**Kick-off: dancing toy robot**

Our retailers want a musical gift toy for children of six and up: a small two-legged robot that hears the music in the room and dances to its beat. It rocks from foot to foot, swings its arms and turns its head. It need not walk.

We build toys on our own lines with our own toolroom. Tooling for a long run is acceptable; handwork on every unit is not. This is a mid-priced toy, so cost counts on every piece, but it must feel solid in the hand.

What we need:

- 100,000 robots a year.
- About 220 mm tall, at most 230 mm wide over the hands so that it ships with its arms on, and under 600 g with cells.
- A full swing of legs, arms and head on every beat, up to 140 beats a minute.
- It stands unaided on a table or floor when it is off.
- A lit face with at least six expressions, lights on the body, short spoken phrases, and an infrared link to a second robot. One button on the front starts and stops it.
- 6 V from four AA cells, about 4 W in use, three hours of dancing on a set.
- A child may push or pull head, arm or leg with 30 N in any direction, running or not. Nothing may break, and the robot must find its positions again by itself.
- Children will lift it by the head and stand it on its head. The neck must take that.
- EN 71-1, including the drop test, and EN IEC 62115. The cells sit behind fasteners that need a tool and cannot get lost. A reversed cell must do no harm.
- Our service bench must reach the motor connections and every plug by undoing no more than five screws, without breaking a glued joint.

Please come back with a layout, the drive sizing and a verdict on each of these points.

# The design

## What one beat asks of a hip

At 140 beats a minute a beat lasts 0.43 s. A leg that swings ±26° at 280°/s crosses in 0.19 s, which leaves time to start and stop.

I budget 500 g, so with the weight shared evenly each foot carries 2.45 N. With a leg fully out, the rounded sole touches about 39 mm outboard of the hip: 2.45 N × 39 mm = 0.096 N m. I rate each hip at 0.12 N m.

A child's 30 N at the sole, 66 mm below the hip, makes 2.0 N m. Small gears should not fight that. The leg must give way and then meet a solid stop.

## Three motors, not five or six

Legs with hip, knee and ankle need six drives, and the brief asks for no walking. One hip pin per leg, lying fore and aft, rocks the body. Heel and toe domes let each shoe roll sideways, so no ankle is needed.

Separate motors for both arms and the head would allow freer dancing. They would add two motors (34 g), two gear trains and two motor bridges. I drive all three from one crank and accept that arms and head always move together.

## Weight in the shoes

Four cells weigh 92 g. In the torso they would sit about 70 mm higher and raise the centre of mass by 92 × 70 / 500 = 13 mm. Two go in each shoe instead. The price is a pair of leads up each hollow leg and two battery covers.

Each sole is a cover. Its two M2 screws are held captive by clips and run in brass inserts. Ribs beside the contact plates keep a reversed cell's minus pole off them, and a resettable fuse links the cells of each shoe.

## Hips that slip and recover

Each hip has a 130-size brushed motor, 12,500 rpm at 6 V. Three stages of 33:10 and one of 44:10 give 158:1. At 280°/s the motor turns at 7,400 rpm. The rated 0.12 N m asks 0.76 mN m before losses, or about 1.2 mN m with a train efficiency of 0.65. At 4.6 mN m/A that is some 0.26 A plus idling current, well inside the 0.75 A limit.

A greased clutch with 20 face teeth sits between the last gear and the leg. A 25 N spring on flanks of about 43° at 5.1 mm radius gives 25 × 5.1 × tan 43° = 119 N mm without friction. I estimate 0.22 N m with friction, to be tested. The position sensor is on the motor side and cannot see a slip, so on waking the robot swings each leg from stop to stop to click it back into step.

The leg turns on a 3 mm steel pin held at both ends. The stops are ribbed necks on the gear frame, just over 2° beyond the travel. The leg's barrel meets them at about 10.8 mm radius, so 2.0 N m puts some 183 N on one edge. The rear barrel wall is 2.4 mm there.

## One slider for head and arms

The third motor drives a 14:5 belt stage and three gear stages, 100:1. The crank has a 7 mm throw and rocks ±36°, well short of dead centre, so a pushed head can turn the motor back. It moves a slider ±4.15 mm. Levers of 9 mm turn this into ±27.5° at the arms, and 6.75 mm gives ±38° at the neck.

Bringing a 100 g head with 35 mm radius of gyration up to 415°/s in 0.1 s takes 9 N mm, or 1.3 N at its lever. The arms' weights partly balance each other; with their quick starts I allow another 0.7 N. Through the 7 mm throw that is 14 N mm against a rated 30.

The 55 mm belt is stretched 6% and slips when the head is twisted hard. At each shoulder a sprung tooth clicks over when an arm is forced.

The hands reach about 67 mm from the shoulder balls, which sit 43.5 mm off centre. Even pointing straight out they stay inside the 115 mm allowed per side.

## A neck that carries the toy

The head turns on a hollow post of 30% glass-filled nylon. Lugs above its journal carry the body when the robot stands on its head; wings below keep the post in when it is lifted by the head. A 30 N push at the head's centre acts 60.7 mm above the journal. On a 7.2 mm section with a 3.3 mm bore that is 1,821 / 35 = 52 MPa. At the crown, 106 mm above the journal, the same push makes 30 × 106 / 35 = 91 MPa. Moist, this nylon breaks near 110 MPa, and the sharp corner under the lugs is not in the sum. The post must be thickened and given a radius there before it is tested.

The head also tilts ±10° on two trunnions, against a small spring. At 2.1 N/mm and 7.4 mm it rights the head with 115 N mm per radian, against 47 from the head's weight.

## Materials and tools for 100,000 a year

At this volume injection moulding suits the shells and mechanism parts.

- **Shells:** ABS, mostly 1.6 mm thick, drafted, and split so that each half draws.
- **Light-passing parts:** polycarbonate for visor, fingers and chest panel.
- **Gears, hubs, levers and rockers:** acetal.
- **Gear frame, gear cover, slider and clutch sector:** PA6.
- **Neck post and shoulder bridge:** glass-filled PA6. The bridge's screw and dowel holes lie aslant to the way its tool opens. Drilling them in a jig would be an extra operation on every unit, which the brief rules out. A side core forms them instead and is drawn back before the tool opens, which makes that tool dearer.

Hip pins are cold-headed and cell contacts stamped. Motors, belt, 2 mm gear pins, sensors, loudspeaker, microphone, lamps and screws are bought.

## Face, sound and leads

Twelve lamps shine through a black baffle, eight for the eyes and four for the mouth. The face board also holds the infrared parts. The main board stands in the belly behind the button, with the sensors soldered to it. A sleeve stops the button after 1.3 mm, before the switch bottoms.

Six cores, soldered to the face board, pass the neck collar with a slack loop, and one pair passes each shoulder. The battery leads cross near the hip axis, where they move least. The two shoes have different plugs, so they cannot be swapped.

## Building it and opening it again

The gear case is built and closed on the bench, then screwed into the pelvis. Clutches, legs and shoes follow, then waist band, neck, shoulders and head. The face board's six cores are laid in as the neck collar closes, and the board hangs on them until it is screwed into the front head. Their plug goes into the main board after that, so that slack can be drawn up. The chest and back covers go on last.

One screw from below frees the back, and two from behind free the chest with its cemented guards. Belt and gears are reached only with the gear case out of the pelvis, a trade-off for a compact torso.

## Verdict against the brief

- **Height:** met, about 222 mm with straight legs.
- **Width:** met, about 203 mm over the hands at mid-swing and at most 221 of the 230 mm allowed.
- **Mass:** 500 g estimated, inside 600 g; to be weighed.
- **140 beats a minute:** the rated speeds allow it; to be tested with real starts and stops.
- **Standing when off:** the layout favours it; to be tested in every stopped pose. It depends on friction holding the 0.096 N m / 158 = 0.6 mN m that the weight puts on each hip motor, which I must work out.
- **Face, lights, speech, infrared, button:** provided for. Twelve lamps give more than six expressions.
- **6 V, four AA cells:** met.
- **4 W and three hours:** missed at 4 W with alkaline cells. 4 W draws 0.67 A, or 2 Ah in three hours, which is hard on alkaline cells: at that drain they give about 1.5 Ah at best. I expect nearer 0.5 A while dancing, which leaves nothing to spare and is to be tested. May the set be lithium AA cells, which hold about 3 Ah? They cost more and take some 30 g out of the shoes, so standing must be tested with them too. The model does not have them yet.
- **30 N on any limb:** to be tested, above all at the leg stops, shoulders and neck screws, once their stresses are worked out and the neck post is thicker.
- **Finding its positions:** to be tested; the legs need their waking routine. A clutch tooth is 18°, so after a slip in mid-dance the next full swing should meet the stop and click the leg back.
- **Lifting by the head and standing on it:** the neck has a stop in each direction; to be tested with the rest of the neck.
- **EN 71-1 and EN IEC 62115:** to be tested. The drop test is the main risk; its impact loads need a sum first.
- **Captive fasteners and reversed cells:** designed in; to be confirmed by the same tests.
- **Service access:** to be tested for the motors and the main board's plugs. Three screws free both covers, but the lowest motor tags and plugs lie some 27 mm down behind the waist band's edge, which must be cut lower, with the covers brought down to match, if pliers cannot reach them. A plug on the face board would miss: both ear caps would have to be prised off their hot melt and four more screws undone. The six cores are therefore soldered there, and every plug is on the main board.
- **Hearing the beat:** a microphone is fitted; telling music from motor noise is still to be worked out.
- **100,000 a year without handwork:** missed as it stands. Moulding suits the number, but leads are soldered and laid, and shells cemented, by hand. Do you accept that, or must machines do it?
- **Solid feel:** to be judged on first mouldings.
- **Cost:** not costed.

design.py (build123d, millimetres) builds the pieces and their assembly, and ends with product, the parts list, where each made piece names the folder of its shop programs. Part 1 of 3:

FILE: design.py
"""Dancing toy robot, 220 mm tall. It faces +y, and its right side is +x."""

import functools
import math

from build123d import *


# Mouldings and screws
WALL = 1.6
DRAFT = 0.7
SHUT_OFF = 3.5  # the lean of edges along which steel shuts on steel
CORNER_R, ROOT_R = WALL / 2, 0.5  # inside corners between walls, and at the roots of ribs and posts
CEMENT = 0.12  # gap for solvent cement
END_PLAY = 0.15
LEAD = 0.3  # lead-in at the mouth of a close fit
SCREW_D, SCREW_L, ARM_SCREW_L, SCREW_HEAD = 2.2, 8, 9.5, 4.2  # thread-forming pan head screws
PILOT, CLEAR, BOSS_D, WELL_BORE, WELL_D = 1.7, 2.5, 4.6, 4.8, 7
HARD_PILOT = 1.9  # in polycarbonate and glass-filled nylon

PITCH, ROLL, LIFT = -3.8, -8.9, 1.8
RIGHT_HIP_POSE, LEFT_HIP_POSE, ARM_POSE, TILT_POSE = 22, 24.5, 22, -3

# Axes, with the robot upright
HIP_X, HIP_Z, HIP_SWING = 32, 63, 26
BALL_X, BALL_Y, BALL_Z, BALL_R = 43.5, -11.5, 116.5, 15.5
SHOULDER_LEAN, ARM_HEADING = 40, 32  # the shoulder axes lean forward; the arms point forward of sideways
NECK_Y, NECK_Z, NECK_TILT = -3.5, 126, 10
HEAD_Z = 174

# Torso skin, row by row: half width, y and z at the front, y and z at the back, depth of the cleft
BELLY = [(16.5, 8, 53.3, -16, 53.3, 0), (24, 18.5, 54.6, -24.5, 54.6, 0), (29.5, 29, 57.2, -31.5, 57.2, 0.3), (34, 38.5, 60.8, -37.5, 60.8, 0.8), (38, 46, 65.5, -42, 65.5, 1.3),
         (41.4, 52, 71.5, -45.4, 71.5, 1.5), (44, 55, 78.5, -47.7, 78.5, 0.3), (45.7, 56.3, 85.5, -49, 85.5, 0), (46.6, 56.9, 92.5, -49.6, 92.5, 0), (46.9, 57.15, 96, -49.8, 96, 0), (47.2, 57.4, 99.5, -50, 99.5, 0)]
CHEST = [(47.3, 60, 90, -50.2, 90, 0), (47.1, 57.2, 97.5, -49.9, 97.5, 0), (46.3, 52.3, 104, -48.6, 105, 0), (44.3, 46.3, 110, -46.8, 112, 0), (41, 39, 115.5, -44.3, 119, 0),
         (36.6, 31.7, 120, -41.3, 125, 0), (31.5, 25.4, 123.6, -37.3, 129.3, 0), (26, 20.5, 125.6, -32, 131.4, 0)]
WIDEST, FRONT_FULL, BACK_FULL = 0.55, 2.1, 2.4
PELVIS_RIM = [(-70, 58), (-53, 67.5), (-45, 71.8), (-37, 76), (-21, 80.3), (-1, 83.2), (18, 83.8), (34, 82.5), (47, 81), (62, 78.8), (75, 76.6)]  # side view
BAND_LAP, BAND_TOP = 3, 97.5
VEST_HEM = [(-56, 92.6), (-22, 93.6), (6, 94.3), (22, 94.6), (36, 95), (62, 95.4)]  # side view
VEST_NECK = [(28, -8), (27.3, -16), (23.5, -25.5), (14, -33.5), (0, -36)]  # from above
GUARD_EDGE = [(27.5, -16, 131), (28.4, -2, 129.2), (27, 9, 127.3), (20.5, 21.5, 125.5), (15.6, 30.5, 122), (17, 38, 117.5), (21, 44.5, 111.5), (27, 47.8, 105), (35, 44, 99), (42.5, 34.3, 95.8), (49, 20, 92.5)]
BIB = [(0, -42), (15, -39), (26, -28), (30.5, -12), (32, 3), (31, 17), (30, 29), (35, 36), (44, 40)]  # from above; its edge lies under the vest
HOOD_R, HOOD_LEAN, HOOD_SWEEP, SOCKET_R = 17.7, 8, (15, 3), 16
BUTTON_Z, BUTTON_D, BUTTON_STROKE = 88, 11, 1.3
BUTTON_Y, FLANGE_D, FLANGE_T, STEM_D, SLEEVE_L = 52.9, 15, 1.2, 4.2, 9.8  # the button's flange rests on ribs of the waist band, and its stem runs in a sleeve
BUTTON_RIBS = (6.7, 9.8)
SWITCH_H, SWITCH_TRAVEL, SWITCH_HELD = 13, 2, 0.3  # the switch holds the button out; the sleeve stops the button before the switch bottoms
MIC_Y, MIC_Z, SOUND_HOLE_Y = 45, 70, 47.5
MIC_D, MIC_H, BOOT_D = 6, 2.7, 7.7
SPEAKER_Y, SPEAKER_Z, SPEAKER_D = -3, 54.6, 28
CROTCH_SEAM_Y, SEAM_W, SEAM_DEPTH = 17.5, 0.7, 0.4
FOOT_X, FOOT_Y = 14, 22.9  # the screws that hold the gear case in the pelvis
BACK_SCREW_Y, BACK_LUG_Z, BACK_LUG_H, BACK_SEAT = -35, BAND_TOP + 0.2, 5.6, 3  # the screw under the seat that frees the back shell
CHEST_SCREWS, CHEST_SEAT_Y, CHEST_PILOT = [(s * 22.5, 121) for s in (1, -1)], 3.4, 6  # reached from behind, they free the chest panel with its guards
NAPE_Y, GATE_MARK = -8, 0.55  # the seam beside the neck where the two covers part leaves room for their gate marks
BAND_NOTCH = (-12, 23.5)  # here the band ends at the vest's hem, so that the guards slide off forward

# Gear case
FRAME_Y0, FRAME_Y1, COVER_Y0, COVER_Y1 = 0.4, 2.2, 18.6, 20.4
CASE = [(18, 61.5), (26, 70), (39.5, 78), (39.5, 101), (34, 107), (22, 113.3)]  # right half, seen from behind
CASE_SCREWS = [(s * x, z) for x, z in ((21.5, 105.5), (8.5, 68.5)) for s in (1, -1)]
CASE_SEAT_Y = 10
MOTOR_SCREWS = [(s * x, z) for x, z in ((21, 100.5), (16, 72)) for s in (1, -1)]
MOTOR_Y, MOTOR_D, MOTOR_FLATS, MOTOR_L, MOTOR_BOSS, MOTOR_SHAFT, MOTOR_SHAFT_L, MOTOR_TABS = -2.6, 20.1, 15.1, 25, 6.1, 2, 9, 6.6  # 130-size can motor
MOTOR_SEAT_Y, MOTOR_POST_Y = -8, -14
BACK_PEGS, BACK_PEG_D, BACK_PEG_Y = [(s * 24, 105.5) for s in (1, -1)], 3, -29.2
BOARD_Y, BOARD_T, BOARD_W, BOARD_Z0, BOARD_Z1 = 26, 1.6, 64, 65.5, 109
BOARD_SCREWS, BOARD_PEG = [(-27.5, 101), (27.5, 101)], (0, 72)

# Gears
MODULE, PINION, WHEEL, SHIFT = 0.5, 10, 33, 0.4
HIP_MODULE, SECTOR, SECTOR_TEETH = 0.8, 44, 11  # the pelvis stops a slipped sector while its teeth are still in mesh
BACKLASH = 0.16  # of the module
WHEEL_T, GEAR_L, LEVEL_STEP, LEVEL_Y = 2.2, 5.2, 3, 4.2
PIN_D, PIN_L, PIN_Y, PIN_BOSS = 2, 18, 1.2, 3.85
PIN_END = PIN_Y + PIN_L + 0.7  # the seats take the longest pin that ISO 2338 allows
HIP_PIN_D, HIP_PIN_L, HIP_PIN_Y, HIP_PIN_HEAD, LUG_R = 3, 24, -1.6, (4.6, 1), 5
STOP_ANGLE, STOP_RIB, STOP_Y, STOP_WALL = 30.5, 1.5, -2.4, 2.4  # the ribbed necks of the frame stop the legs, whose rear barrels have a thicker wall
HIP_TRAIN = (130, 27, 84, 234)  # from each shaft to the next, hip to motor, degrees from +x
CRANK_Z, BODY_TRAIN = 97, (32, 274, 256, 234)  # crank to motor
BELT_D, BELT_Y, BELT_SPAN, BIG_PULLEY, SMALL_PULLEY, PULLEY_W = 1.2, 4.8, 13.5, 14, 5, 3.2
BELT_L = 55  # lightly stretched, so that it slips when the head is twisted against the motor
SENSOR_SHAFT, SENSOR_FLAT, SENSOR_T = 3.5, 3, 2.1  # D hole of an 11 mm rotary position sensor
HIP_TIMING = (2, -1)  # teeth by which each hip gear is set off, so that its sensor is mid-range when the leg is

# Hip clutch: greased and pressed with 25 N, it clicks over at about 0.22 N m, three times the load of standing.
# On waking, the robot swings each leg from stop to stop, which clicks it back into step
TONGUE_ANGLE, TONGUE_L, TONGUE_W, TONGUE_T = 292, 18, 12, 2.4
SLEEVE_D, SEAT_D, CUP_D, DETENT_Y, DETENT_H, DETENTS = 6.6, 5.8, 13, 8.4, 0.7, 20
SECTOR_CUP, SECTOR_NECK, SECTOR_RIM, SECTOR_TOP = 14, 3.8, 12.4, 17  # only its narrow neck passes through the window of the leg
CLUTCH_Y, CLUTCH_L, CLUTCH_OD, CLUTCH_WIRE, CLUTCH_FREE = 10.4, 6.4, 10.8, 1, 12.2
STAKE = 0.6  # the end of the hub is rolled out so far over the spring seat

# Crank, slider and levers
THROW, STROKE, ARM_LEVER, NECK_LEVER = 7, 4.15, 9, 6.75  # the crank rocks well short of its dead centres, so a pushed head turns the motor back
ARM_STOP, NECK_STOP = 29.5, 40
CRANK_PIN, CRANK_PIN_L, LEVER_PIN, PIVOT_D, PIVOT_TIP, SLOT_PLAY = 3, 3.9, 2.6, 7.2, 5.8, 0.2
BRIDGE_A, SLIDER_A, ROCKER_A, LEVER_A = (-7.7, -3.75), (-3.65, -1.25), (-1.1, 1.7), (1.85, 7)  # along the shoulder axis
HUB_D, NOTCHES, NOTCH_STEP, NOTCH_W, NOTCH_DEPTH = 10, 9, 15, 1.1, 0.5  # a forced arm clicks over at about 0.03 N m, and back into step against its stop
LEAF_L, LEAF_T, LEAF_PRELOAD = 19, 0.9, 0.15
BRIDGE_SCREWS, BRIDGE_PEGS = ([(s * x, 109) for s in (1, -1)] for x in (9.7, 13.8))
BRIDGE_PEG_D, BRIDGE_PEG_L = 2, 2
JOURNAL_D, JOURNAL_Z, POST_D, POST_BORE = 7.2, (105, 113.3), 7.6, 3.2
CROSS_D, TRUNNION_D, TRUNNION_Y = 5.4, 4.4, (8, 11.5)
YOKE_Y, CRANK_Y, NECK_LEVER_Z = (-12.3, -9.3), (-9, -7, -5.2), (117.5, 119.5)
COLLAR_R, COLLAR_HEM, COLLAR_TOP, NECK_HOLE_R = 17.5, -3.5, 13, 18.5
COLLAR_RING_R, COLLAR_RING_Z = 17, (6.1, 7.4)
COLLAR_SCREWS, COLLAR_PEG, COLLAR_PEG_D = [(s * 4.5, 17.5) for s in (1, -1)], (1.8, 14.7), 1.8
WINDOW_L, WINDOW_Z, NECK_SPRING_OD, NECK_SPRING_WIRE, NECK_SPRING_FREE = 10, 7.4, 5, 0.55, 10.3

# Head, about its own centre
HEAD_A, HEAD_B, HEAD_C, HEAD_FULL, EAR_X = 48, 49, 42, 2.26, 41
VISOR_SIDE = [(32.5, 25), (36.6, 10), (37.4, -5), (34.8, -17), (29, -25.5), (19, -31.8), (0, -35)]  # from the front
VISOR_BEVEL, VISOR_BEAD_W, VISOR_BEAD_H = 35, 1.6, 0.5
BROW = [(37.5, 43), (35.4, 31), (32.6, 23.6), (28.5, 17.6), (21, 12.8), (10, 10.1), (0, 9.5)]
EAR_CUP = [(41.1, 29.5, 24.8), (43.5, 29, 24.3), (46, 27.3, 22.8), (48, 24.6, 20.4)]  # x, half length, half height
EAR_SCREW_Y, EAR_PEG_Z, EAR_SPIGOT_R, EAR_CAP_H = 16, 15.5, 11.5, 6.5
BAND = [(0, 17.5, 2.2), (9, 17.2, 2.2), (18, 16.6, 2.2), (26, 15.8, 2.2), (33, 14.8, 2.2), (38.5, 13.8, 2.2), (42, 13.2, 2.2), (44.5, 12.7, 2.2)]  # x, half width, thickness
BAND_PAD = [(0, 12.8, 3.5), (9, 12.4, 3.5), (18, 11.6, 3.5), (26, 10.3, 3.4), (31, 8.9, 3.3), (34, 7.4, 3.1), (35.8, 5.6, 2.9)]
FACE_Y, FACE_BOARD_Y, FACE_SCREWS = 31, 22, [(s * 20, 16.5) for s in (1, -1)]
FACE = [(29, 6), (27, -12), (12, -26.5)]
EYE_X, EYE_Z, EYE_A, EYE_B, MOUTH_Z = 16.5, -3.5, 8, 6.5, -19.5

# Arm, from the centre of its ball: x along the arm, half width to the rear and to the front, bottom, top
UPPER_ARM = [(9, 7.3, 7.3, -7.2, 5.8), (16, 7.8, 7.8, -7.3, 6.6), (23, 8.9, 8.9, -7.2, 8.1), (30, 9.3, 9.3, -6.9, 8.6), (38, 7.6, 7.6, -5.2, 7)]
HAND = [(33.5, 6.5, 6.5, -4.4, 6), (36, 9.4, 9.6, -6.6, 8.2), (40.5, 11.3, 12, -8.2, 9), (46, 12, 13.3, -9, 8.6), (50.8, 11, 13.5, -9, 7.2), (54.5, 9, 12.8, -8.4, 4.6), (57.3, 6.8, 11.4, -7.4, 1.2)]
ARM_SCREW_X, ARM_PEG_X, ARM_PEG_D, BLADE_T, ARM_SEAT, ARM_WINDOW = 24, 15.5, 2.8, 4, 1.1, 54
PALM_X, PALM_Z, PALM_DROOP, FINGER_D = 48.8, -1.8, 14, 4.5
FINGERS = [(-3.2, 15.3), (1, 16.6), (5.2, 16.6), (9.4, 14.8)]  # across the palm, length
THUMB_D, PALM_T = 6.2, 2.6
PAD_X, PAD_A, PAD_B, PAD_H = 46, 8, 7.6, 0.9  # the oval on the back of the hand

# Leg, upright: z, inner x, outer x, rear y, front y
LEG = [(63, 24.5, 41.5, -16, 10), (55, 25.6, 50.8, -19.8, 12.8), (46, 28.6, 58.8, -22.6, 16), (36, 32.2, 64.8, -24.4, 18.5), (23, 36, 66.4, -25, 19.6)]
CUFF_Z, CUFF_PILOT, CUFF_SCREWS = 25, 7, [(51, 15.4), (51, -21)]
BARREL_R, BARREL_Y, LEG_RIB, HIP_WINDOW, SLIP_WINDOW, WINDOW_Y = 12, (-28, 16), 1.6, 59, 67, (-10, 23)

# Shoe, about the middle of its footprint: y, half width, top, fullness
SHOE_X, SHOE_Y, SHOE_Z, SHOE_PITCH, RIM_Z = 51, 14, -2, 4, 14.5
UPPER = [(-46, 4, 17.5, 2), (-44.6, 9.3, 23.5, 2.1), (-41.3, 13.8, 29, 2.2), (-36, 16.7, 32.8, 2.5), (-29, 18.1, 33.3, 3.1), (-20, 18.5, 32, 3.8), (-10, 19.3, 31.5, 3.6), (-1, 21, 33, 2.8),
         (7.5, 22.8, 37, 2.2), (16, 23.6, 40.2, 2), (25, 22.8, 40.8, 2), (33, 20.1, 37.8, 2), (39, 15.7, 32.3, 2), (43, 10.1, 25.2, 2), (44.8, 4, 18, 2)]
KEEL = [(-45, 3.5, 11, 2), (-43, 8.6, 6, 2), (-38, 13, 1.6, 2), (-31, 14.6, 0, 2), (-23, 14.2, 1.3, 2), (-13, 13.6, 5, 2.2), (-3, 13.6, 6.9, 2.3), (7, 13.8, 5.8, 2.2), (18, 14.8, 1.9, 2),
        (28, 15.2, 0, 2), (35.5, 13.2, 1.8, 2), (40.5, 8.8, 6.2, 2), (42.6, 3.5, 11, 2)]
BRIM_DEPTH, BEAD, BEAD_H = 6.2, 1, 1.2
WELT_PEAK = [(-28, 0), (-19, 5), (-9.5, 0)]  # beside the heel the joint of upper and sole rises to a peak
LACES, LACE_H = (11.5, 15.5, 19.5), 0.5
SOLE_SCREWS, SOLE_SEAT_Z = (-39.5, 37), 18
CAPTIVE_D, CAPTIVE_L, CAPTIVE_NECK, CAPTIVE_THREAD, GROOVE_W = 2, 8, 1.5, 3.2, 0.44  # M2; a DIN 6799 clip behind its thread keeps it in the sole
CLIP_D, CLIP_T, INSERT_D, INSERT_L, INSERT_Z = 4, 0.4, 3, 4, 21.5
CELL_X, CELL_Y, CELL_Z, CELL_D, CELL_L = 7.3, 3, 17.4, 14.3, 50.3  # IEC LR6
BAY_GAP, BAY_WALL, BAY_EDGE_Z = 2.2, 1.4, 8.6
CONTACT_T, CONTACT_W, CONTACT_R, CONTACT_GAPS = 0.25, 6, 0.5, (0.07, 0.13)  # the gaps leave room for the wall's draft
BARB, BARBS_Z, GUARD_H = 0.25, (5, 8), 0.6  # each plate is barbed between two ribs, which also keep the minus pole of a reversed cell off it
CELL_SPRING_OD, CELL_SPRING_WIRE, CELL_SPRING_FREE = 4.6, 0.45, 6.7  # 4 to 6 N on cells of 49.2 to 50.5, well inside their minus pole

X, Y, Z = Vector(1, 0, 0), Vector(0, 1, 0), Vector(0, 0, 1)
CUT, KEEP = Mode.SUBTRACT, Mode.INTERSECT
ON_PLANE = (Align.CENTER, Align.CENTER, Align.MIN)
SLOPE = math.tan(math.radians(DRAFT))


def sin(angle):
    return math.sin(math.radians(angle))


def cos(angle):
    return math.cos(math.radians(angle))


def toward(angle):
    """A direction in the plane of the gears."""
    return Vector(cos(angle), 0, sin(angle))


def tan(angle):
    return math.tan(math.radians(angle))


def shafts(first, angles, spans):
    spots = [first]
    for angle, span in zip(angles, spans):
        spots.append(spots[-1] + toward(angle) * span)
    return spots


def flipped(v, side):
    return Vector(v.X * side, v.Y, v.Z)


CENTRES = MODULE * (PINION + WHEEL) / 2
HIP_SHAFTS = shafts(Vector(HIP_X, 0, HIP_Z), HIP_TRAIN, (HIP_MODULE * (PINION + SECTOR) / 2, CENTRES, CENTRES, CENTRES))
BODY_SHAFTS = shafts(Vector(0, 0, CRANK_Z), BODY_TRAIN, (CENTRES, CENTRES, CENTRES, BELT_SPAN))
LEVEL = [LEVEL_Y + k * LEVEL_STEP for k in range(4)]
HIP_GEAR_END = COVER_Y0 - 1.3
MOTORS = [HIP_SHAFTS[4], flipped(HIP_SHAFTS[4], -1), BODY_SHAFTS[4]]
SENSORS = [HIP_SHAFTS[1], flipped(HIP_SHAFTS[1], -1), BODY_SHAFTS[0]]
GEAR_PINS = [(flipped(HIP_SHAFTS[k], s), 3 - k) for s in (1, -1) for k in (1, 2, 3)] + [(BODY_SHAFTS[k], 3 - k) for k in (1, 2, 3)]  # place, level of its wheel
MOTOR_BACK = MOTOR_Y - MOTOR_L
SEAM_Y = FRAME_Y1 + END_PLAY + TONGUE_T / 2  # where the halves of a leg meet
SHOULDER_AXIS = Vector(0, sin(SHOULDER_LEAN), cos(SHOULDER_LEAN))
SHOULDERS = Plane((0, BALL_Y, BALL_Z), X, SHOULDER_AXIS)
ARM = Rot(0, 0, ARM_HEADING)
PALM = Pos(PALM_X, 0, PALM_Z) * Rot(0, PALM_DROOP, 0)
SHOE = Pos(SHOE_X, SHOE_Y, SHOE_Z) * Rot(SHOE_PITCH, 0, 0)
SLIDER_POSE = ARM_LEVER * sin(ARM_POSE)
NECK_POSE = math.degrees(math.asin(SLIDER_POSE / NECK_LEVER))
CRANK_POSE = -math.degrees(math.asin(SLIDER_POSE / THROW))  # from hanging straight down
CRANK_ANGLE = 270 - CRANK_POSE
CRANK_SWING, ARM_SWING, NECK_SWING = (math.degrees(math.asin(STROKE / lever)) for lever in (THROW, ARM_LEVER, NECK_LEVER))


# Features that the mouldings share

def rod(start, end, d, end_d=None):
    start, end = Vector(start), Vector(end)
    plane = Plane(start, z_dir=end - start)
    if end_d is None:
        return Solid.make_cylinder(d / 2, (end - start).length, plane)
    return Solid.make_cone(d / 2, end_d / 2, (end - start).length, plane)


def boss(tip, root, d=BOSS_D):
    """A round post, d across at its tip and drafted toward its root."""
    return rod(tip, root, d, d + 2 * SLOPE * (Vector(root) - Vector(tip)).length)


def bore(mouth, floor, d):
    """A cored hole, d across at its floor and drafted toward its mouth."""
    return boss(floor, mouth, d)


def pilot(mouth, way, depth=SCREW_L - 0.5, d=PILOT):
    return rod(Vector(mouth) - way * 0.5, Vector(mouth) + way * depth, d)


def cored_pilot(mouth, way, depth, d=PILOT):
    """A screw's drafted hole in a long post."""
    return bore(Vector(mouth) - way * 0.5, Vector(mouth) + way * depth, d - 2 * SLOPE * (depth - SCREW_L / 2))


def lead_in(mouth, way, d):
    """The chamfer of a hole; way points into it."""
    return rod(Vector(mouth) - way * 0.05, Vector(mouth) + way * (LEAD + 0.1), d + 2 * LEAD + 0.1, d - 0.2)


def peg(root, way, length, d):
    """A dowel with a chamfered tip."""
    return Plane(Vector(root), z_dir=way).location * turned([(0, 0), (d / 2, 0), (d / 2, length - LEAD), (d / 2 - LEAD, length), (0, length)])


def turned(profile):
    """A body turned about z from (radius, z) corners."""
    return Solid.revolve(Face(Wire.make_polygon([(r, 0, z) for r, z in profile])), 360, Axis.Z)


def ball(centre, r, pole=Y):
    return Solid.make_sphere(r, Plane(Vector(centre), z_dir=pole))


def brick(x0, x1, y0, y1, z0, z1):
    return Solid.make_box(abs(x1 - x0), abs(y1 - y0), abs(z1 - z0), Plane((min(x0, x1), min(y0, y1), min(z0, z1))))


def across(y, way=1):
    """The plane at y, drawn on in x and z; what is raised from it grows toward way."""
    return lambda u, v, h=0: Vector(u, y + way * h, v)


def level(z, way=1):
    return lambda u, v, h=0: Vector(u, v, z + way * h)


def beside(x, way=1):
    return lambda u, v, h=0: Vector(x + way * h, u, v)


def inset(points, by):
    """A polygon with every side moved inward."""
    turn = math.copysign(1, sum(a[0] * b[1] - a[1] * b[0] for a, b in zip(points, points[1:] + points[:1])))
    out = []
    for a, b, c in zip(points[-1:] + points[:-1], points, points[1:] + points[:1]):
        p, q = (Vector(s[1] - t[1], t[0] - s[0]).normalized() * turn for s, t in ((a, b), (b, c)))
        move = (p + q) * (by / (1 + p.dot(q)))
        out.append((b[0] + move.X, b[1] + move.Y))
    return out


def raised(plane, points, height, slope=SLOPE):
    """A polygon raised from a plane, with draft."""
    points = list(points)
    foot = Wire.make_polygon([plane(*p) for p in points])
    if not slope:
        return Solid.extrude(Face(foot), plane(0, 0, height) - plane(0, 0))
    return Solid.make_loft([foot, Wire.make_polygon([plane(*p, height) for p in inset(points, slope * height)])], ruled=True)


def oblong(u0, u1, v0, v1):
    return [(u0, v0), (u1, v0), (u1, v1), (u0, v1)]


def both_sides(half):
    return half + [(-u, v) for u, v in half[::-1] if u]


def curved(plane, curves, height, corners=()):
    """A prism whose outline is one or more smooth curves, closed through corners."""
    edges = [Edge.make_spline([plane(*p) for p in curve]) for curve in curves]
    ends = [curves[-1][-1], *corners, curves[0][0]]
    edges += [Edge.make_line(plane(*a), plane(*b)) for a, b in zip(ends, ends[1:]) if a != b]
    return Solid.extrude(Face(Wire(edges)), plane(0, 0, height) - plane(0, 0))


def arch(place, a0, a1, height, full=(2, 2), foot=0.0, lean=0.02):
    """Half a section, from a0 over its crown to a1; full: 2 is an ellipse, more is squarer. place(a, h) puts it in space."""
    middle, half, points = (a0 + a1) / 2, (a1 - a0) / 2, []
    for k in range(13):
        c, s, n = cos(180 - 15 * k), abs(sin(15 * k)), full[k > 6]
        r = (abs(c) ** n + s ** n) ** (-1 / n)
        points.append(place(middle + (half - lean * abs(height) * s * r) * c * r, foot + (height - foot) * s * r))
    ways = [place(lean * abs(height) * 0.26, way * (height - foot) * 0.26) - place(0, 0) for way in (1, -1)]
    return Wire([Edge.make_spline(points, ways, parameters=list(range(13)), scale=False), Edge.make_line(points[-1], points[0])])


def oval(x, half_y, half_z):
    points = [(x, half_y * sin(a), -half_z * cos(a)) for a in range(0, 360, 15)]
    return Wire([Edge.make_spline(points, periodic=True, parameters=list(range(25)))])


def one(shape):
    return max(shape.solids(), key=lambda s: s.volume)


def creases(body, way=1):
    """The edges where its faces meet at an angle: outside ones, or inside ones for way = -1."""
    sides = {}
    for face in body.faces():
        for edge in face.edges():
            sides.setdefault(edge, []).append(face)
    bend = lambda edge, a, b: a.normal_at(edge @ 0.5).cross(b.normal_at(edge @ 0.5)).dot(edge % 0.5)
    return [edge for edge, faces in sides.items() if len(faces) == 2 and way * bend(edge, *faces) > sin(12)]


def blended(body, radius, where, way=1):
    """Rounds the creases whose middle lies where. The outside edges of a hollow become the inside corners of the piece."""
    body = one(body)
    return one(body.fillet(radius, [edge for edge in creases(body, way) if where(edge @ 0.5)]))


def other_hand(part, plane=Plane.YZ):
    with BuildPart() as twin:
        add(part.mirror(plane))
    return twin.part


# Torso shells

def grown(rows, by, cap):
    """Rows moved outward, square to the skin. cap: the row that a flat face closes."""
    out = []
    for k, (a, yf, zf, yr, zr, cleft) in enumerate(rows):
        p, q = rows[max(k - 1, 0)], rows[min(k + 1, len(rows) - 1)]
        front = Vector(q[2] - p[2], p[1] - q[1]).normalized()
        back = Vector(p[4] - q[4], q[3] - p[3]).normalized()
        side = Vector((q[2] + q[4] - p[2] - p[4]) / 2, p[0] - q[0]).normalized()
        if k == cap % len(rows):
            lid = Vector(zr - zf, yf - yr).normalized() * (1 if cap else -1)
            front, back = ((n + lid) / (1 + n.dot(lid)) for n in (front, back))
        rise = by * (front.Y + back.Y) / 2
        out.append((a + (by - rise * side.Y) / side.X, yf + by * front.X, zf + by * front.Y, yr + by * back.X, zr + by * back.Y, cleft))
    return out


def ring(a, yf, zf, yr, zr, cleft):
    """A section of the torso, from the spine round to the spine."""
    angles = [0, 4, 9, 16, 26, *range(40, 321, 14), 334, 344, 351, 356, 360]
    middle, points = yr + WIDEST * (yf - yr), []
    place = lambda x, y: Vector(x, y, zr + (zf - zr) * (y - yr) / (yf - yr))
    for angle in angles:
        c, s = -cos(angle), sin(angle)
        n = FRONT_FULL if c > 0 else BACK_FULL
        r = (abs(c) ** n + abs(s) ** n) ** (-1 / n)
        dip = cleft * math.exp(-min(angle, 360 - angle) / 5)
        points.append(place(a * s * r, middle + (yf - middle if c > 0 else middle - yr) * c * r + dip))
    points[-1] = points[0]
    ways = [place(math.radians(a), yr + way * cleft / 5) - place(0, yr) for way in (-1, 1)]
    return Wire([Edge.make_spline(points, ways, parameters=angles, scale=False)])


@functools.cache
def belly(by):
    return Solid.make_loft([ring(*row) for row in grown(BELLY, by, 0)])


@functools.cache
def chest(by):
    return Solid.make_loft([ring(*row) for row in grown(CHEST, by, -1)])


def below(line, drop=0):
    """All that lies under a line of the side view."""
    return curved(beside(-70), [[(y, z - drop) for y, z in line]], 140, [(line[-1][0], 30), (line[0][0], 30)])


def hip_opening(side):
    r, (y0, y1), x = BARREL_R + 0.4, BARREL_Y, side * HIP_X
    with BuildPart() as opening:
        with BuildSketch(Plane.XY.offset(HIP_Z)):
            with Locations((x, (y0 + y1) / 2)):
                SlotCenterToCenter(y1 - y0, 2 * r, rotation=90)
        extrude(amount=-20)
        with BuildSketch(Plane.XY.offset(HIP_Z)) as half:
            with Locations((x, (y0 + y1) / 2)):
                SlotCenterToCenter(y1 - y0, 2 * r, rotation=90)
            split(bisect_by=Plane.YZ.offset(x))
        revolve(axis=Axis((x, 0, HIP_Z), -Y), revolution_arc=180)
    return opening.part


def make_pelvis():
    floor, foot = BELLY[0][2], CASE[0][1]
    seat = rod((0, SPEAKER_Y, SPEAKER_Z + 2), (0, SPEAKER_Y, floor - 1), SPEAKER_D + 2.6, SPEAKER_D + 2.8).cut(
        rod((0, SPEAKER_Y, SPEAKER_Z), (0, SPEAKER_Y, SPEAKER_Z + 3), SPEAKER_D + 0.2), rod((0, SPEAKER_Y, floor - 2), (0, SPEAKER_Y, SPEAKER_Z + 1), SPEAKER_D - 4))
    mic_tube = boss((0, MIC_Y, MIC_Z + 3), (0, MIC_Y, floor), 10).cut(rod((0, MIC_Y, MIC_Z + 5), (0, MIC_Y, MIC_Z), BOOT_D - 0.2), bore((0, MIC_Y, MIC_Z + 1), (0, MIC_Y, floor - 1), 6.4))
    feet = [boss((s * FOOT_X, FOOT_Y, foot), (s * FOOT_X, FOOT_Y, floor - 1), WELL_D) for s in (1, -1)]
    back = lambda z: (0, BACK_SCREW_Y, z)
    tower = boss(back(BACK_LUG_Z), back(floor), WELL_D - 0.2)
    rests = [raised(level(floor - 1), oblong(s * 16.6 - 0.75, s * 16.6 + 0.75, -0.5, 3), foot - floor + 1) for s in (1, -1)]  # under the gear frame
    with BuildPart() as pelvis:
        add(belly(CEMENT + WALL) & below(PELVIS_RIM))
        add(belly(CEMENT).cut(seat, mic_tube, *feet, *rests), mode=CUT)
        add(tower & belly(CEMENT + WALL / 2))
        add(bore(back(floor - 3), back(BACK_LUG_Z - BACK_SEAT), WELL_BORE - 0.2), mode=CUT)
        add(rod(back(floor), back(BACK_LUG_Z + 1), CLEAR), mode=CUT)
        add([hip_opening(1), hip_opening(-1)], mode=CUT)
        with BuildSketch(Plane.XY.offset(floor - 3)):  # loudspeaker grille
            for k in range(-3, 4):
                with Locations((3 * k, SPEAKER_Y)):
                    SlotOverall(2 * math.sqrt(11.2 ** 2 - (3 * k) ** 2), 1.4, rotation=90)
        extrude(amount=4.2, mode=CUT)
        add(brick(-HIP_X, HIP_X, CROTCH_SEAM_Y, CROTCH_SEAM_Y + SEAM_W, floor - 3, HIP_Z).cut(belly(CEMENT + WALL - SEAM_DEPTH)), mode=CUT)  # seam from hip to hip
        add(rod((0, SOUND_HOLE_Y, floor), (0, SOUND_HOLE_Y, MIC_Z - 0.5), 1.3), mode=CUT)
        for s in (1, -1):
            add(bore((s * FOOT_X, FOOT_Y, floor - 3), (s * FOOT_X, FOOT_Y, foot - WALL), WELL_BORE), mode=CUT)
            add(rod((s * FOOT_X, FOOT_Y, floor), (s * FOOT_X, FOOT_Y, foot + 1), CLEAR), mode=CUT)
    return pelvis.part


def button_hole():
    return rod((0, 52, BUTTON_Z), (0, 75, BUTTON_Z), BUTTON_D + 0.4)


def band_notches(drop):
    (y0, y1), lean = BAND_NOTCH, 0.08
    return raised(beside(-60), [(y0 + 9 * lean, 85), (y1 - 9 * lean, 85), (y1 + 16 * lean, 110), (y0 - 16 * lean, 110)], 120, 0).cut(below(VEST_HEM, drop))


def make_waist_band():
    ribs = [raised(level(BUTTON_Z - 12), oblong(s * x - 0.7, s * x + 0.7, BUTTON_Y - 0.04, 60), 18.5, 0.009) for x in BUTTON_RIBS for s in (1, -1)]
    with BuildPart() as band:
        add(belly(0) & brick(-70, 70, -70, 70, 40, BAND_TOP))
        add(belly(-WALL).cut(*ribs), mode=CUT)
        add(below(PELVIS_RIM, BAND_LAP), mode=CUT)
        add(band_notches(0.1), mode=CUT)
        add(button_hole(), mode=CUT)
    return band.part


def socket(side, r=SOCKET_R):
    return ball((side * BALL_X, BALL_Y, BALL_Z), r, X)


def bib(y0, y1, low, inside=()):
    outline = curved(level(BAND_TOP), [both_sides(BIB[::-1])], 50, [(-BIB[-1][0], 70), (BIB[-1][0], 70)])
    with BuildPart() as panel:
        add(chest(0) & outline & brick(-70, 70, y0, y1, low, 150))
        add(chest(-WALL).cut(*inside) if inside else chest(-WALL), mode=CUT)
        add(rod((0, NECK_Y, 115), (0, NECK_Y, 140), 2 * NECK_HOLE_R), mode=CUT)
        add([socket(1), socket(-1)], mode=CUT)
        add([pilot((x, CHEST_SEAT_Y, z), Y, CHEST_PILOT, HARD_PILOT) for x, z in CHEST_SCREWS], mode=CUT)
    return panel.part


def make_chest_panel():
    lugs = [raised(level(z - 2.3), oblong(x - 2.2, x + 2.2, CHEST_SEAT_Y + 0.04, CHEST_SEAT_Y + CHEST_PILOT + 1.2), 12, -0.009) for x, z in CHEST_SCREWS]
    return bib(NAPE_Y, 70, 80, lugs)


def make_nape_panel():
    return bib(-70, NAPE_Y - GATE_MARK, 125.5)


def hood(side):
    """The pointed guard over a shoulder ball."""
    back, front = ((-side * 30 * sin(angle), way * 30 * cos(angle)) for angle, way in zip(HOOD_SWEEP, (-1, 1)))
    rim = raised(level(-30), [back, (0, 0), front, (-side * 30, 30), (-side * 30, -30)], 60, 0)
    return socket(side, HOOD_R) & Pos(side * BALL_X, BALL_Y, BALL_Z) * Rot(0, side * HOOD_LEAN, 0) * rim


@functools.cache
def vest():
    shell = chest(CEMENT + WALL).fuse(hood(1), hood(-1)).cut(below(VEST_HEM))
    return shell.cut(socket(1), socket(-1))


def back_lug_core():
    """What is hollow in the lug of the back shell: the screw's hole, and a slot that leaves two thin webs."""
    return [pilot((0, BACK_SCREW_Y, BACK_LUG_Z), Z, BACK_LUG_H + 0.5), raised(level(BACK_LUG_Z - 0.5), oblong(-1.25, 1.25, -48.3, BACK_SCREW_Y - 2.4), BACK_LUG_H + 1, 0.009)]


def make_back_shell():
    lug = raised(across(BACK_SCREW_Y + 2.4, -1), oblong(-2.2, 2.2, BACK_LUG_Z + 0.04, BACK_LUG_Z + BACK_LUG_H), 22, -0.009).cut(*back_lug_core())
    posts = [boss((x, BACK_PEG_Y, z), (x, -55, z), 5.4).cut(rod((x, BACK_PEG_Y + 1, z), (x, -56, z), BACK_PEG_D + 0.3, BACK_PEG_D - 0.6))
             for x, z in BACK_PEGS]
    with BuildPart() as back:
        add(vest() & brick(-70, 70, -70, BALL_Y, 80, 150))
        add(chest(CEMENT).cut(lug, *posts), mode=CUT)
        add(curved(level(120), [both_sides(VEST_NECK)], 30), mode=CUT)
        add(raised(across(BELLY[-1][3] + 1, -1), oblong(-2, 2, BAND_TOP - 1.8, BACK_LUG_Z + 0.04), 1 + GATE_MARK, 0), mode=CUT)  # room for the waist band's gate mark
    return back.part


def make_right_guard():
    way, centre = Vector(0.45, 0.55, 0.7).normalized(), Vector(BALL_X, BALL_Y, BALL_Z)
    view = Plane(Vector(GUARD_EDGE[0]) - way * 30, z_dir=way)
    flat = lambda p: tuple(view.to_local_coords(Vector(p)))[:2]
    outline = curved(lambda u, v, h=0: view.from_local_coords((u, v, h)), [[flat(p) for p in GUARD_EDGE]], 70, [flat(p) for p in ((62, -12, 85), (70, -25, 140))])
    with BuildPart() as guard:
        add(vest() & brick(0, 70, BALL_Y, 70, 80, 150))
        add(chest(CEMENT), mode=CUT)
        add(outline, mode=KEEP)
        add(rod(centre, centre + (X.rotate(Axis.Z, ARM_HEADING).rotate(Axis((0, 0, 0), SHOULDER_AXIS), ARM_SWING)) * 21, 16.4), mode=CUT)  # room for the arm at the end of its swing
    return guard.part


def make_left_guard():
    return other_hand(make_right_guard())


def make_belly_button():
    """z = 0 is the front of its flange."""
    stem = BUTTON_Y - (BOARD_Y + BOARD_T + SWITCH_H - SWITCH_HELD)
    r, tip = BUTTON_D / 2, STEM_D / 2 - 0.009 * stem
    with BuildPart() as button:
        with BuildSketch(Plane.XZ):
            with BuildLine():
                Polyline((r - 0.02, 4.4), (r + 0.03, 0), (FLANGE_D / 2, 0), (FLANGE_D / 2, -FLANGE_T), (r - 1.25, -FLANGE_T), (r - 1.35, 3.8), (STEM_D / 2 + 0.05, 4.8),
                         (tip, 0.6 - stem), (tip - 0.6, -stem), (0, -stem), (0, 6.6))
                ThreePointArc((0, 6.6), (r * 0.55, 6), (r - 0.02, 4.4))
            make_face()
        revolve(axis=Axis.Z)
        add(brick(FLANGE_D / 2 - GATE_MARK, FLANGE_D, -5, 5, -FLANGE_T, 0), mode=CUT)  # a flat keeps its gate mark off the sleeve
    return button.part


def make_button_sleeve():
    """z = 0 is cemented to the ribs of the waist band. Its tube guides the stem, and its floor stops the flange."""
    cup, floor, tube = FLANGE_D / 2 + 0.2, -FLANGE_T - BUTTON_STROKE, STEM_D / 2 + 0.1
    with BuildPart() as sleeve:
        add(turned([(0, 0), (cup + 1.25, 0), (cup + 1.2, floor - WALL), (tube + 1.25, floor - WALL), (tube + 1.1, -SLEEVE_L), (0, -SLEEVE_L)]))
        add(raised(level(0, -1), oblong(-BUTTON_RIBS[1] - 0.8, BUTTON_RIBS[1] + 0.8, -5, 5), WALL, 0))
        add(turned([(0, 0), (cup, 0), (cup, floor), (tube + LEAD, floor), (tube, floor - LEAD), (tube - 0.07, -SLEEVE_L), (0, -SLEEVE_L)]), mode=CUT)
    return sleeve.part


# Head, about its own centre

def head_scale(x, by=0):
    return (1 - (abs(x) / (HEAD_A + by)) ** HEAD_FULL) ** (1 / HEAD_FULL)


def head_stations(end):
    return [end * k for k in (0, 0.2, 0.4, 0.57, 0.72, 0.84, 0.93, 1)]


@functools.cache
def head_half(by, way, foot=0.0, end=EAR_X, ahead=0.0):
    xs = head_stations(end)
    sections = []
    for x in [-x for x in xs[:0:-1]] + xs:
        b, c = ((size + by) * head_scale(x, by) for size in (HEAD_B, HEAD_C))
        sections.append(arch(lambda a, h, x=x: Vector(x, way * h, a), -c, c, b + ahead, foot=foot, lean=0.012))
    return Solid.make_loft(sections)


EAR_FLOOR = EAR_CUP[-1][0] - WALL
EAR_PILOT = EAR_FLOOR - EAR_X + WALL + 1  # right through the wall


def head_shell(way, inside):
    """Half of the head, with the ear spigots and bosses that the headphones hold."""
    floor, top = EAR_FLOOR, EAR_CUP[-1][0] + 1.6
    within = lambda x, z, start=0: raised(across(start * way, way), oblong(-x, x, -z, z), 60, 0.009)
    room = (head_half(-WALL, way, -0.5) & within(EAR_X - WALL, 60, -1)).cut(*inside)
    spigots = [boss((s * (top + 1), 0, 0), (s * (EAR_X - 1), 0, 0), 2 * EAR_SPIGOT_R - 0.2) & within(top, 20) for s in (1, -1)]
    hollow = rod((-top, 0, 0), (top, 0, 0), 2 * (EAR_SPIGOT_R - WALL)) & within(top - WALL, 20, -1)
    lugs = raised(across(EAR_SPIGOT_R - 1, 1), oblong(-floor, floor, -BOSS_D / 2, BOSS_D / 2), EAR_SCREW_Y + BOSS_D / 2 + 1 - EAR_SPIGOT_R, 0.009)
    lift = NECK_Z - HEAD_Z
    with BuildPart() as shell:
        add(head_half(0, way, end=EAR_X + 0.3) & within(EAR_X, 60))
        add(spigots)
        add(lugs if way > 0 else lugs.mirror(Plane.XZ))
        add(room, mode=CUT)
        add(hollow, mode=CUT)
        add([pilot((s * floor, way * EAR_SCREW_Y, 0), -X * s, EAR_PILOT) for s in (1, -1)], mode=CUT)
        add(ball((0, 0, lift), COLLAR_R + END_PLAY, Vector(1, 0.3, 0)) & brick(-20, 20, -20, 20, lift + 2, lift + COLLAR_TOP), mode=CUT)
    return shell.part


HEAD_PEGS = [(0, 38.3), (29, -31), (-29, -31)]  # they set the two halves to each other


def visor_seat(by, bevel=VISOR_BEVEL):
    """The cone that the visor lies in, by wider all round."""
    def outline(y):
        points = []
        for x, z in VISOR_SIDE:
            skin = HEAD_B * math.sqrt(head_scale(x) ** 2 - (z / HEAD_C) ** 2)
            out = Vector(x, 0, z + 5).normalized() * (by + (y - skin) * tan(bevel))
            points.append((x + out.X, z + out.Z))
        points = [across(y)(*p) for p in both_sides(points)]
        return Wire([Edge.make_spline(points, parameters=list(range(len(points)))), Edge.make_line(points[-1], points[0])])

    return Solid.make_loft([outline(17), outline(55)], ruled=True)


def brow(by):
    """All that lies above the brow line."""
    def outline(y):
        points = [across(y)(x - by * 0.7 * x / BROW[0][0], z + by + 0.03 * (y - 42)) for x, z in both_sides(BROW)]
        return Wire([Edge.make_spline(points, parameters=list(range(len(points)))), Edge.make_line(points[-1], points[0])])

    return Solid.make_loft([outline(10), outline(60)], ruled=True)


def make_front_head():
    posts = [boss((x, FACE_BOARD_Y + WALL, z), (x, HEAD_B, z)).cut(cored_pilot((x, FACE_BOARD_Y + WALL, z), Y, 26)) for x, z in FACE_SCREWS]
    sockets = [boss((x, 0, z), (x, 30, z), 5).cut(bore((x, -1, z), (x, 28, z), 1.65)) for x, z in HEAD_PEGS]
    fringe = head_half(-0.9, 1, 4, 37, 3.4) & brow(0.25)
    bead = (head_half(VISOR_BEAD_H, 1) & visor_seat(VISOR_BEAD_W, -3)).cut(head_half(-0.7, 1), brow(0.6))
    with BuildPart() as head:
        add(head_shell(1, posts + sockets))
        add(bead)
        add(visor_seat(0).cut(brow(0)), mode=CUT)
        add(fringe.cut(head_half(-0.6, 1)))
        add(raised(across(25), oblong(-1.4, 1.4, VISOR_SIDE[-1][1] - 0.3, -30), 4, -SLOPE), mode=CUT)  # room for the visor's gate mark
    return head.part


def make_rear_head():
    lift = NECK_Z - HEAD_Z
    posts = [boss((x, -WALL, z + lift), (x, -HEAD_B, z + lift)).cut(cored_pilot((x, -WALL, z + lift), -Y, 12)) for x, z in COLLAR_SCREWS]
    stems = [boss((x, 0, z), (x, -30, z), 4) for x, z in HEAD_PEGS]
    reach, z = COLLAR_SCREWS[0][0], COLLAR_SCREWS[0][1] + lift
    webs = [oblong(1.6 - reach, reach - 1.6, z - 0.6, z + 0.6), *(oblong(x - 0.6, x + 0.6, z + 1.6, z + 9) for x, _ in COLLAR_SCREWS)]  # they brace the posts
    with BuildPart() as head:
        add(head_shell(-1, posts + stems + [raised(across(-WALL - 0.6, -1), web, HEAD_B, -0.009) for web in webs]))
        add([rod((x, -1, z), (x, 3, z), 2) for x, z in HEAD_PEGS])
    return head.part


def make_visor():
    with BuildPart() as visor:
        add(head_half(0, 1) & visor_seat(-CEMENT))
        add(brow(-CEMENT), mode=CUT)
        add(head_half(-WALL, 1, -0.5), mode=CUT)
    return visor.part


def make_headband():
    """Half of the band with one ear cup. The head is alike in front and behind, so one piece serves both sides."""
    def over(by, end):
        return Solid.make_loft([oval(x, *((size + by) * head_scale(x, by) for size in (HEAD_B, HEAD_C))) for x in [-0.2 * end, *head_stations(end)]])

    def strap(rows, full):
        on_head = lambda x: lambda y, h: Vector(x, y, (HEAD_C + h) * math.sqrt(head_scale(x, h) ** 2 - (y / (HEAD_B + h)) ** 2))
        return Solid.make_loft([arch(on_head(x), -half, half, thick, (full, full), -0.4, 0) for x, half, thick in rows])

    top, pad_end = EAR_CUP[-1][0], BAND_PAD[-1][0]
    hollow = Solid.make_loft([oval(x, b, c) for x, b, c in ((EAR_X - 1, 27.9, 23.2), (43.3, 27.3, 22.6), (top - WALL, 24.6, 20.2))])
    taper = 2 * tan(SHUT_OFF + 1)  # the piece leans in its tool, so its holes widen toward what goes into them
    with BuildPart() as band:
        add(blended(strap(BAND, 5).fuse(Solid.make_loft([oval(*row) for row in EAR_CUP])), CORNER_R, lambda p: p.X > EAR_X + 0.5, -1))
        add(strap(BAND_PAD, 7))
        add(over(END_PLAY, EAR_X + 0.2), mode=CUT)
        fillet([edge for edge in creases(band.part, -1) if (edge @ 0.5).X < pad_end + 0.1], ROOT_R)
        add(blended(hollow, WALL, lambda p: p.X > EAR_X), mode=CUT)
        add(rod((top, 0, 0), (top - WALL, 0, 0), 2 * EAR_SPIGOT_R + 0.1, 2 * EAR_SPIGOT_R + 0.1 + taper * WALL), mode=CUT)
        for y, z, d in [(s * EAR_SCREW_Y, 0, CLEAR - 0.1) for s in (1, -1)] + [(0, s * EAR_PEG_Z, 2.05) for s in (1, -1)]:
            add(rod((top - WALL, y, z), (top, y, z), d, d + taper * WALL), mode=CUT)
    return band.part


def make_ear_cap():
    """z = 0 lies on the ear cup; x is fore and aft."""
    tie = 31  # half the angle of the bow tie
    wings = [[(0, 0), (s * 30, -30 * sin(tie) / cos(tie)), (s * 30, 30 * sin(tie) / cos(tie))] for s in (1, -1)]
    shape = lambda rows: Solid.make_loft([Plane.XY.offset(z) * Wire.make_ellipse(a, b) for z, a, b in rows])
    with BuildPart() as cap:
        add(shape([(0, 24, 19.8), (1.7, 23.4, 19.2)]))
        add(shape([(1, 21.4, 17.3), (3.1, 20.3, 16.4), (4, 16, 13.6), (4.4, 11.5, 10.8)]))
        for wing in wings:
            add(shape([(0.8, 23.1, 18.9), (3.9, 22.6, 18.5), (5.4, 15, 12.5), (6.3, 3.5, 3)]) & raised(level(0), wing, 8, 0))
        add(rod((0, 0, 3), (0, 0, EAR_CAP_H), 4, 3))
        add(shape([(-1, 20, 16.4), (1.2, 19.6, 15.2), (2.3, 18.2, 14), (2.8, 11.3, 10.5)]), mode=CUT)
        with BuildSketch(Plane.XY.offset(1)):  # curved slots
            Ellipse(11, 10.3)
            Ellipse(9.4, 8.7, mode=CUT)
            Ellipse(5.6, 5.2)
            Circle(2.4, mode=CUT)
            for wing in wings:
                Polygon(*[(u - math.copysign(0.6, wing[1][0]), v) for u, v in wing], align=None, mode=CUT)
        extrude(amount=7, mode=CUT)
        add([raised(level(2), oblong(s * 20.6, s * 26, -6, 6), 5, -SLOPE) for s in (1, -1)], mode=CUT)  # notches in the wings
        add([rod((0, s * EAR_PEG_Z, -1.6), (0, s * EAR_PEG_Z, 2), 2) for s in (1, -1)])
    return cap.part


EYE_LAMPS = [(s * EYE_X + i * 4, EYE_Z + j * 3.6) for s in (1, -1) for i in (1, -1) for j in (1, -1)]
MOUTH_LAMPS = [(x, MOUTH_Z) for x in (-9.3, -3.1, 3.1, 9.3)]


BAFFLE_WALL, BAFFLE_R = 1.2, 0.6

def make_face_baffle():
    depth, outline = FACE_Y - FACE_BOARD_Y, both_sides(FACE)
    rim = across(FACE_BOARD_Y)
    fins = [oblong(-28, 28, -13.5, -12.5), *(oblong(s * 6.5, s * 7.5, -13, 7) for s in (1, -1)), *(oblong(s * EYE_X - 0.5, s * EYE_X + 0.5, -13, 7) for s in (1, -1)),
            *(oblong(s * 7, s * 30, EYE_Z - 0.5, EYE_Z + 0.5) for s in (1, -1)), *(oblong(x - 0.5, x + 0.5, -28, -13) for x in (-6.2, 0, 6.2))]
    cells = raised(rim, inset(outline, BAFFLE_WALL), depth - 1.3).cut(*(raised(rim, fin, depth, -SLOPE) for fin in fins)).solids()
    off_rim = lambda p: p.Y > FACE_BOARD_Y + 0.1
    with BuildPart() as baffle:
        add(blended(raised(rim, outline, depth), BAFFLE_R + BAFFLE_WALL, off_rim))
        add([raised(rim, oblong(x - 3.5, x + 3.5, FACE[0][1] - 0.8, z + 3.5), WALL, 0) for x, z in FACE_SCREWS])
        fillet(creases(baffle.part, -1), CORNER_R)
        add([blended(cell, BAFFLE_R, off_rim) for cell in cells], mode=CUT)
        with BuildSketch(Plane.XZ.offset(-FACE_Y)):  # stencil windows: each cell lights a part of the mouth or of an eye
            with Locations((0, MOUTH_Z + 3.5)):
                Ellipse(13.5, 8)
                Rectangle(30, 9, align=(Align.CENTER, Align.MIN), mode=CUT)
                with GridLocations(6.2, 1, 3, 1):
                    Rectangle(1.5, 20, mode=CUT)
            with Locations((EYE_X, EYE_Z), (-EYE_X, EYE_Z)):
                Ellipse(EYE_A, EYE_B)
                Rectangle(1.5, 2 * EYE_B + 1, mode=CUT)
                Rectangle(2 * EYE_A + 1, 1.5, mode=CUT)
            with Locations((0, EYE_Z)):
                Rectangle(7, 12)  # for the infrared receiver and sender
            fillet(vertices(), ROOT_R)
        extrude(amount=2, mode=CUT)
        add([rod((x, 0, z), (x, FACE_Y, z), CLEAR) for x, z in FACE_SCREWS], mode=CUT)
    return baffle.part


DIFFUSER, DIFFUSER_T, DIFFUSER_R = inset(both_sides(FACE), BAFFLE_R + BAFFLE_WALL)[::-1], 0.25, 2


def make_diffuser():
    with BuildPart() as film:
        with BuildSketch():
            Polygon(*DIFFUSER, align=None)
            fillet(vertices(), DIFFUSER_R)
        extrude(amount=DIFFUSER_T)
    return film.part


FACE_BOARD = both_sides([(25, 20.5), (29, 8), (27, -12), (12, -26.5)])


def make_face_board():
    with BuildPart() as board:
        with BuildSketch():
            Polygon(*FACE_BOARD[::-1], align=None)
            with Locations(*FACE_SCREWS):
                Circle(BOARD_HOLE / 2, mode=CUT)
        extrude(amount=BOARD_T)
    return board.part


FORK_W, FORK_T, FORK_TOP = 1.8, 2, WINDOW_Z + NECK_SPRING_OD / 2 + 0.5
TILT_STOP_X, TILT_STOP_Z = 13, 4.8  # ribs in the collar come down on the arms of the neck post
NECK_WIRE_X, NECK_WIRE_D = 9.4, 3.6


def make_neck_collar():
    """One of two like halves, about the tilt axis."""
    inner = COLLAR_R - WALL
    cheeks = [raised(across(FORK_T / 2 + 0.3), oblong(s * WINDOW_L / 2, s * (WINDOW_L / 2 + 1.2), TILT_STOP_Z + 0.4, COLLAR_TOP), COLLAR_R, -SLOPE) for s in (1, -1)]
    mouth, (x, z) = (0, TRUNNION_Y[0] + END_PLAY, 0), COLLAR_PEG
    bearing = boss(mouth, (0, COLLAR_R, 0), TRUNNION_D + 3.2)
    roof, keeper, web = WINDOW_Z + NECK_SPRING_OD / 2 + 0.4, NECK_SPRING_OD / 2 + 0.3, TRUNNION_Y[0] + 0.9  # the middle rib keeps the spring down on the fork, and braces the bearing
    steps = [(-2, 20), (-2, roof), (keeper, roof), (keeper, WINDOW_Z - 1.5), (web, WINDOW_Z - 1.6), (web, 1), (20, 1), (20, 20)]
    spine = raised(across(-2), oblong(-0.45, 0.45, 0, COLLAR_TOP), 20, -0.009) & raised(beside(-1), steps, 2, 0)
    stops = [raised(across(-2), oblong(s * (TILT_STOP_X - 1.7), s * TILT_STOP_X, TILT_STOP_Z + 0.02, COLLAR_TOP), COLLAR_R, -0.009) for s in (1, -1)]
    off_seam = lambda p: p.Y > 0
    room = blended(ball((0, 0, 0), inner, X) & raised(across(-1), oblong(-30, 30, -30, COLLAR_TOP - WALL), 20, 0.009), CORNER_R, off_seam)
    room = blended(room.cut(*cheeks, *stops, spine, bearing), ROOT_R, off_seam)
    with BuildPart() as collar:
        add(ball((0, 0, 0), COLLAR_R, Vector(1, 0.2, 0)) & raised(across(0), oblong(-30, 30, COLLAR_HEM - 0.2, COLLAR_TOP), 20))
        add(rod((0, 0, 0), (0, 0, COLLAR_TOP), 2 * COLLAR_RING_R) & raised(across(0), oblong(-30, 30, *COLLAR_RING_Z), 20, 0.009))
        add(raised(across(0), oblong(-7.4, 7.4, COLLAR_TOP - 1, COLLAR_SCREWS[0][1] + 3.3), WALL, 0))
        fillet([edge for edge in creases(collar.part, -1) if (edge @ 0.5).Z > COLLAR_TOP - 1 and edge.length > WALL * 2], ROOT_R)
        add(room, mode=CUT)
        add([bore((0, 0, 0), (0, inner - 0.5, 0), TRUNNION_D + 0.05), lead_in(mouth, Y, TRUNNION_D + 0.2)], mode=CUT)
        add(peg((x, 0, z), -Y, WALL - 0.1, COLLAR_PEG_D + 0.04))  # the halves hold together until they are screwed
        add(rod((-x, -1, z), (-x, 3, z), COLLAR_PEG_D), mode=CUT)
        add([rod((x, -1, z), (x, 3, z), CLEAR) for x, z in COLLAR_SCREWS], mode=CUT)
        add([rod((s * NECK_WIRE_X, 0, 9), (s * NECK_WIRE_X, 0, 20), NECK_WIRE_D) for s in (1, -1)], mode=CUT)
    return collar.part


# Arms, about the centre of the ball

def limb(rows, way, by=0.0):
    """Half of the upper arm or of the hand; by is negative for the room inside."""
    sections = []
    for k, (x, rear, front, z0, z1) in enumerate(rows):
        x += 1.4 * by * (k == len(rows) - 1) * (rows is HAND)
        sections.append(arch(lambda a, h, x=x: Vector(x, way * h, a), z0 - by, z1 + by, (front if way > 0 else rear) + by, (2.2, 2.2), -0.5 if by < 0 else 0))
    return Solid.make_loft(sections)


def arm_half(way, inside):
    half = brick(-30, 90, 0, way * 30, -30, 30)
    wedge = [(0, 0), (-30 * cos(ARM_WINDOW), 30 * sin(ARM_WINDOW)), (-30, 0), (-30 * cos(ARM_WINDOW), -30 * sin(ARM_WINDOW))]
    window = ARM.inverse() * Plane((0, 0, 0), X, SHOULDER_AXIS).location * raised(level(-8), wedge, 13.4, 0)  # hidden under the guard
    pad = limb(HAND, way, PAD_H) & Solid.make_loft([Pos(PAD_X, 0, z) * Wire.make_ellipse(PAD_A + more, PAD_B + more) for z, more in ((3, 0.8), (11, -0.8))])
    edge, grip = (8.95 if way > 0 else -4.25), PALM_T / 2 + 0.06  # a notched rib holds the edge of the light guide
    rib = raised(across(edge - 2 * way, way), oblong(2.4, 3.4, -2.6, 2.6), 12, -SLOPE).cut(raised(across(edge, -way), oblong(0, 6, -grip, grip), 3, 0))
    room = ball((0, 0, 0), BALL_R - 1.5, Z).fuse(limb(UPPER_ARM, way, -1.5)).fuse(limb(HAND, way, -1.5)).cut(*inside, PALM * rib)
    with BuildPart() as arm:
        add(ball((0, 0, 0), BALL_R, Vector(0, 0.3, 1)) & half)
        add(limb(UPPER_ARM, way))
        add(limb(HAND, way) & raised(across(0, way), oblong(0, HAND[-1][0] - 0.1, -30, 30), 20, 0.1))
        add(pad)
        add(room, mode=CUT)
        add(window, mode=CUT)
        slot = FINGER_D / 2 + 0.2
        add(PALM * raised(across(-way, way), oblong(5.4, 20, -slot, slot), 16 if way > 0 else 1 + slot - FINGERS[0][0], 0.009), mode=CUT)
    return arm.part


def make_right_arm_front():
    seat = BLADE_T / 2
    posts = [boss((ARM_SCREW_X, seat, 0), (ARM_SCREW_X, 12, 0)), boss((ARM_PEG_X, seat, 0), (ARM_PEG_X, 12, 0), ARM_PEG_D + 2.2)]
    with BuildPart() as arm:
        add(arm_half(1, posts))
        add(rod((ARM_PEG_X, 0, 0), (ARM_PEG_X, seat + 2.8, 0), ARM_PEG_D + 0.1), mode=CUT)
        add(pilot((ARM_SCREW_X, seat, 0), Y, ARM_SCREW_L - BLADE_T - ARM_SEAT + 0.6), mode=CUT)
        with BuildSketch(Plane(PALM * Plane.XZ.location)):  # for the thumb
            with Locations((-1.6, 0)):
                SlotCenterToCenter(2.4, THUMB_D + 0.3)
        extrude(amount=-20, mode=CUT)
    return arm.part


def make_right_arm_rear():
    seat = -BLADE_T / 2
    posts = [boss((ARM_SCREW_X, seat, 0), (ARM_SCREW_X, -12, 0), WELL_D - 0.3), boss((ARM_PEG_X, seat, 0), (ARM_PEG_X, -12, 0), 4.2)]
    with BuildPart() as arm:
        add(arm_half(-1, posts))
        add(bore((ARM_SCREW_X, -12, 0), (ARM_SCREW_X, seat - ARM_SEAT, 0), WELL_BORE - 0.3), mode=CUT)
        add(rod((ARM_SCREW_X, 0, 0), (ARM_SCREW_X, -5, 0), CLEAR), mode=CUT)
        add(boss((ARM_PEG_X, 2.2 - seat, 0), (ARM_PEG_X, seat, 0), ARM_PEG_D - 0.12))
    return arm.part


def make_left_arm_front():
    return other_hand(make_right_arm_front())


def make_left_arm_rear():
    return other_hand(make_right_arm_rear())


HAND_LAMP_X = -8.6  # flange of the lamp, along the palm


def make_fingers():
    """A light guide, alike above and below: turned over, it serves the other hand."""
    with BuildPart() as fingers:
        with BuildSketch():
            Polygon((-7.5, -3.4), (7, -4.4), (7, 9), (-3.5, 8.6), (-7.5, 3.4), align=None)
        extrude(amount=PALM_T / 2, both=True)
        for y, length in FINGERS:
            add(rod((5.6, y, 0), (length, y, 0), FINGER_D).fuse(ball((length, y, 0), FINGER_D / 2, X)))
        add(rod((-2.6, 7, 0), (-0.6, 19.5, 0), THUMB_D - 1.8, THUMB_D - 0.2).fuse(ball((-0.6, 19.5, 0), THUMB_D / 2, Z)))
        add(brick(-9, HAND_LAMP_X + 5.3, -1.55, 1.55, -4, 4), mode=CUT)
    return fingers.part


# Legs, with the robot upright

HIP = Vector(HIP_X, 0, HIP_Z)


def along_leg(r, t=0.0):
    """x and z of a point r down the leg from the hip axis, and t across."""
    p = HIP + toward(TONGUE_ANGLE) * r + toward(TONGUE_ANGLE + 90) * t
    return p.X, p.Z


def leg_body(way, by=0.0):
    sections = []
    for k, (z, x0, x1, y0, y1) in enumerate(LEG):
        a, b = LEG[max(k - 1, 0)], LEG[min(k + 1, len(LEG) - 1)]
        thick = [by * math.hypot(1, (a[i] - b[i]) / (a[0] - b[0])) for i in (1, 2)]
        depth = abs((y1 if way > 0 else y0) - SEAM_Y)
        sections.append(arch(lambda a, h, z=z: Vector(a, SEAM_Y + way * h, z), x0 - thick[0], x1 + thick[1], depth + by, (4.5, 2.8), -0.5 if by < 0 else 0))
    return Solid.make_loft(sections)
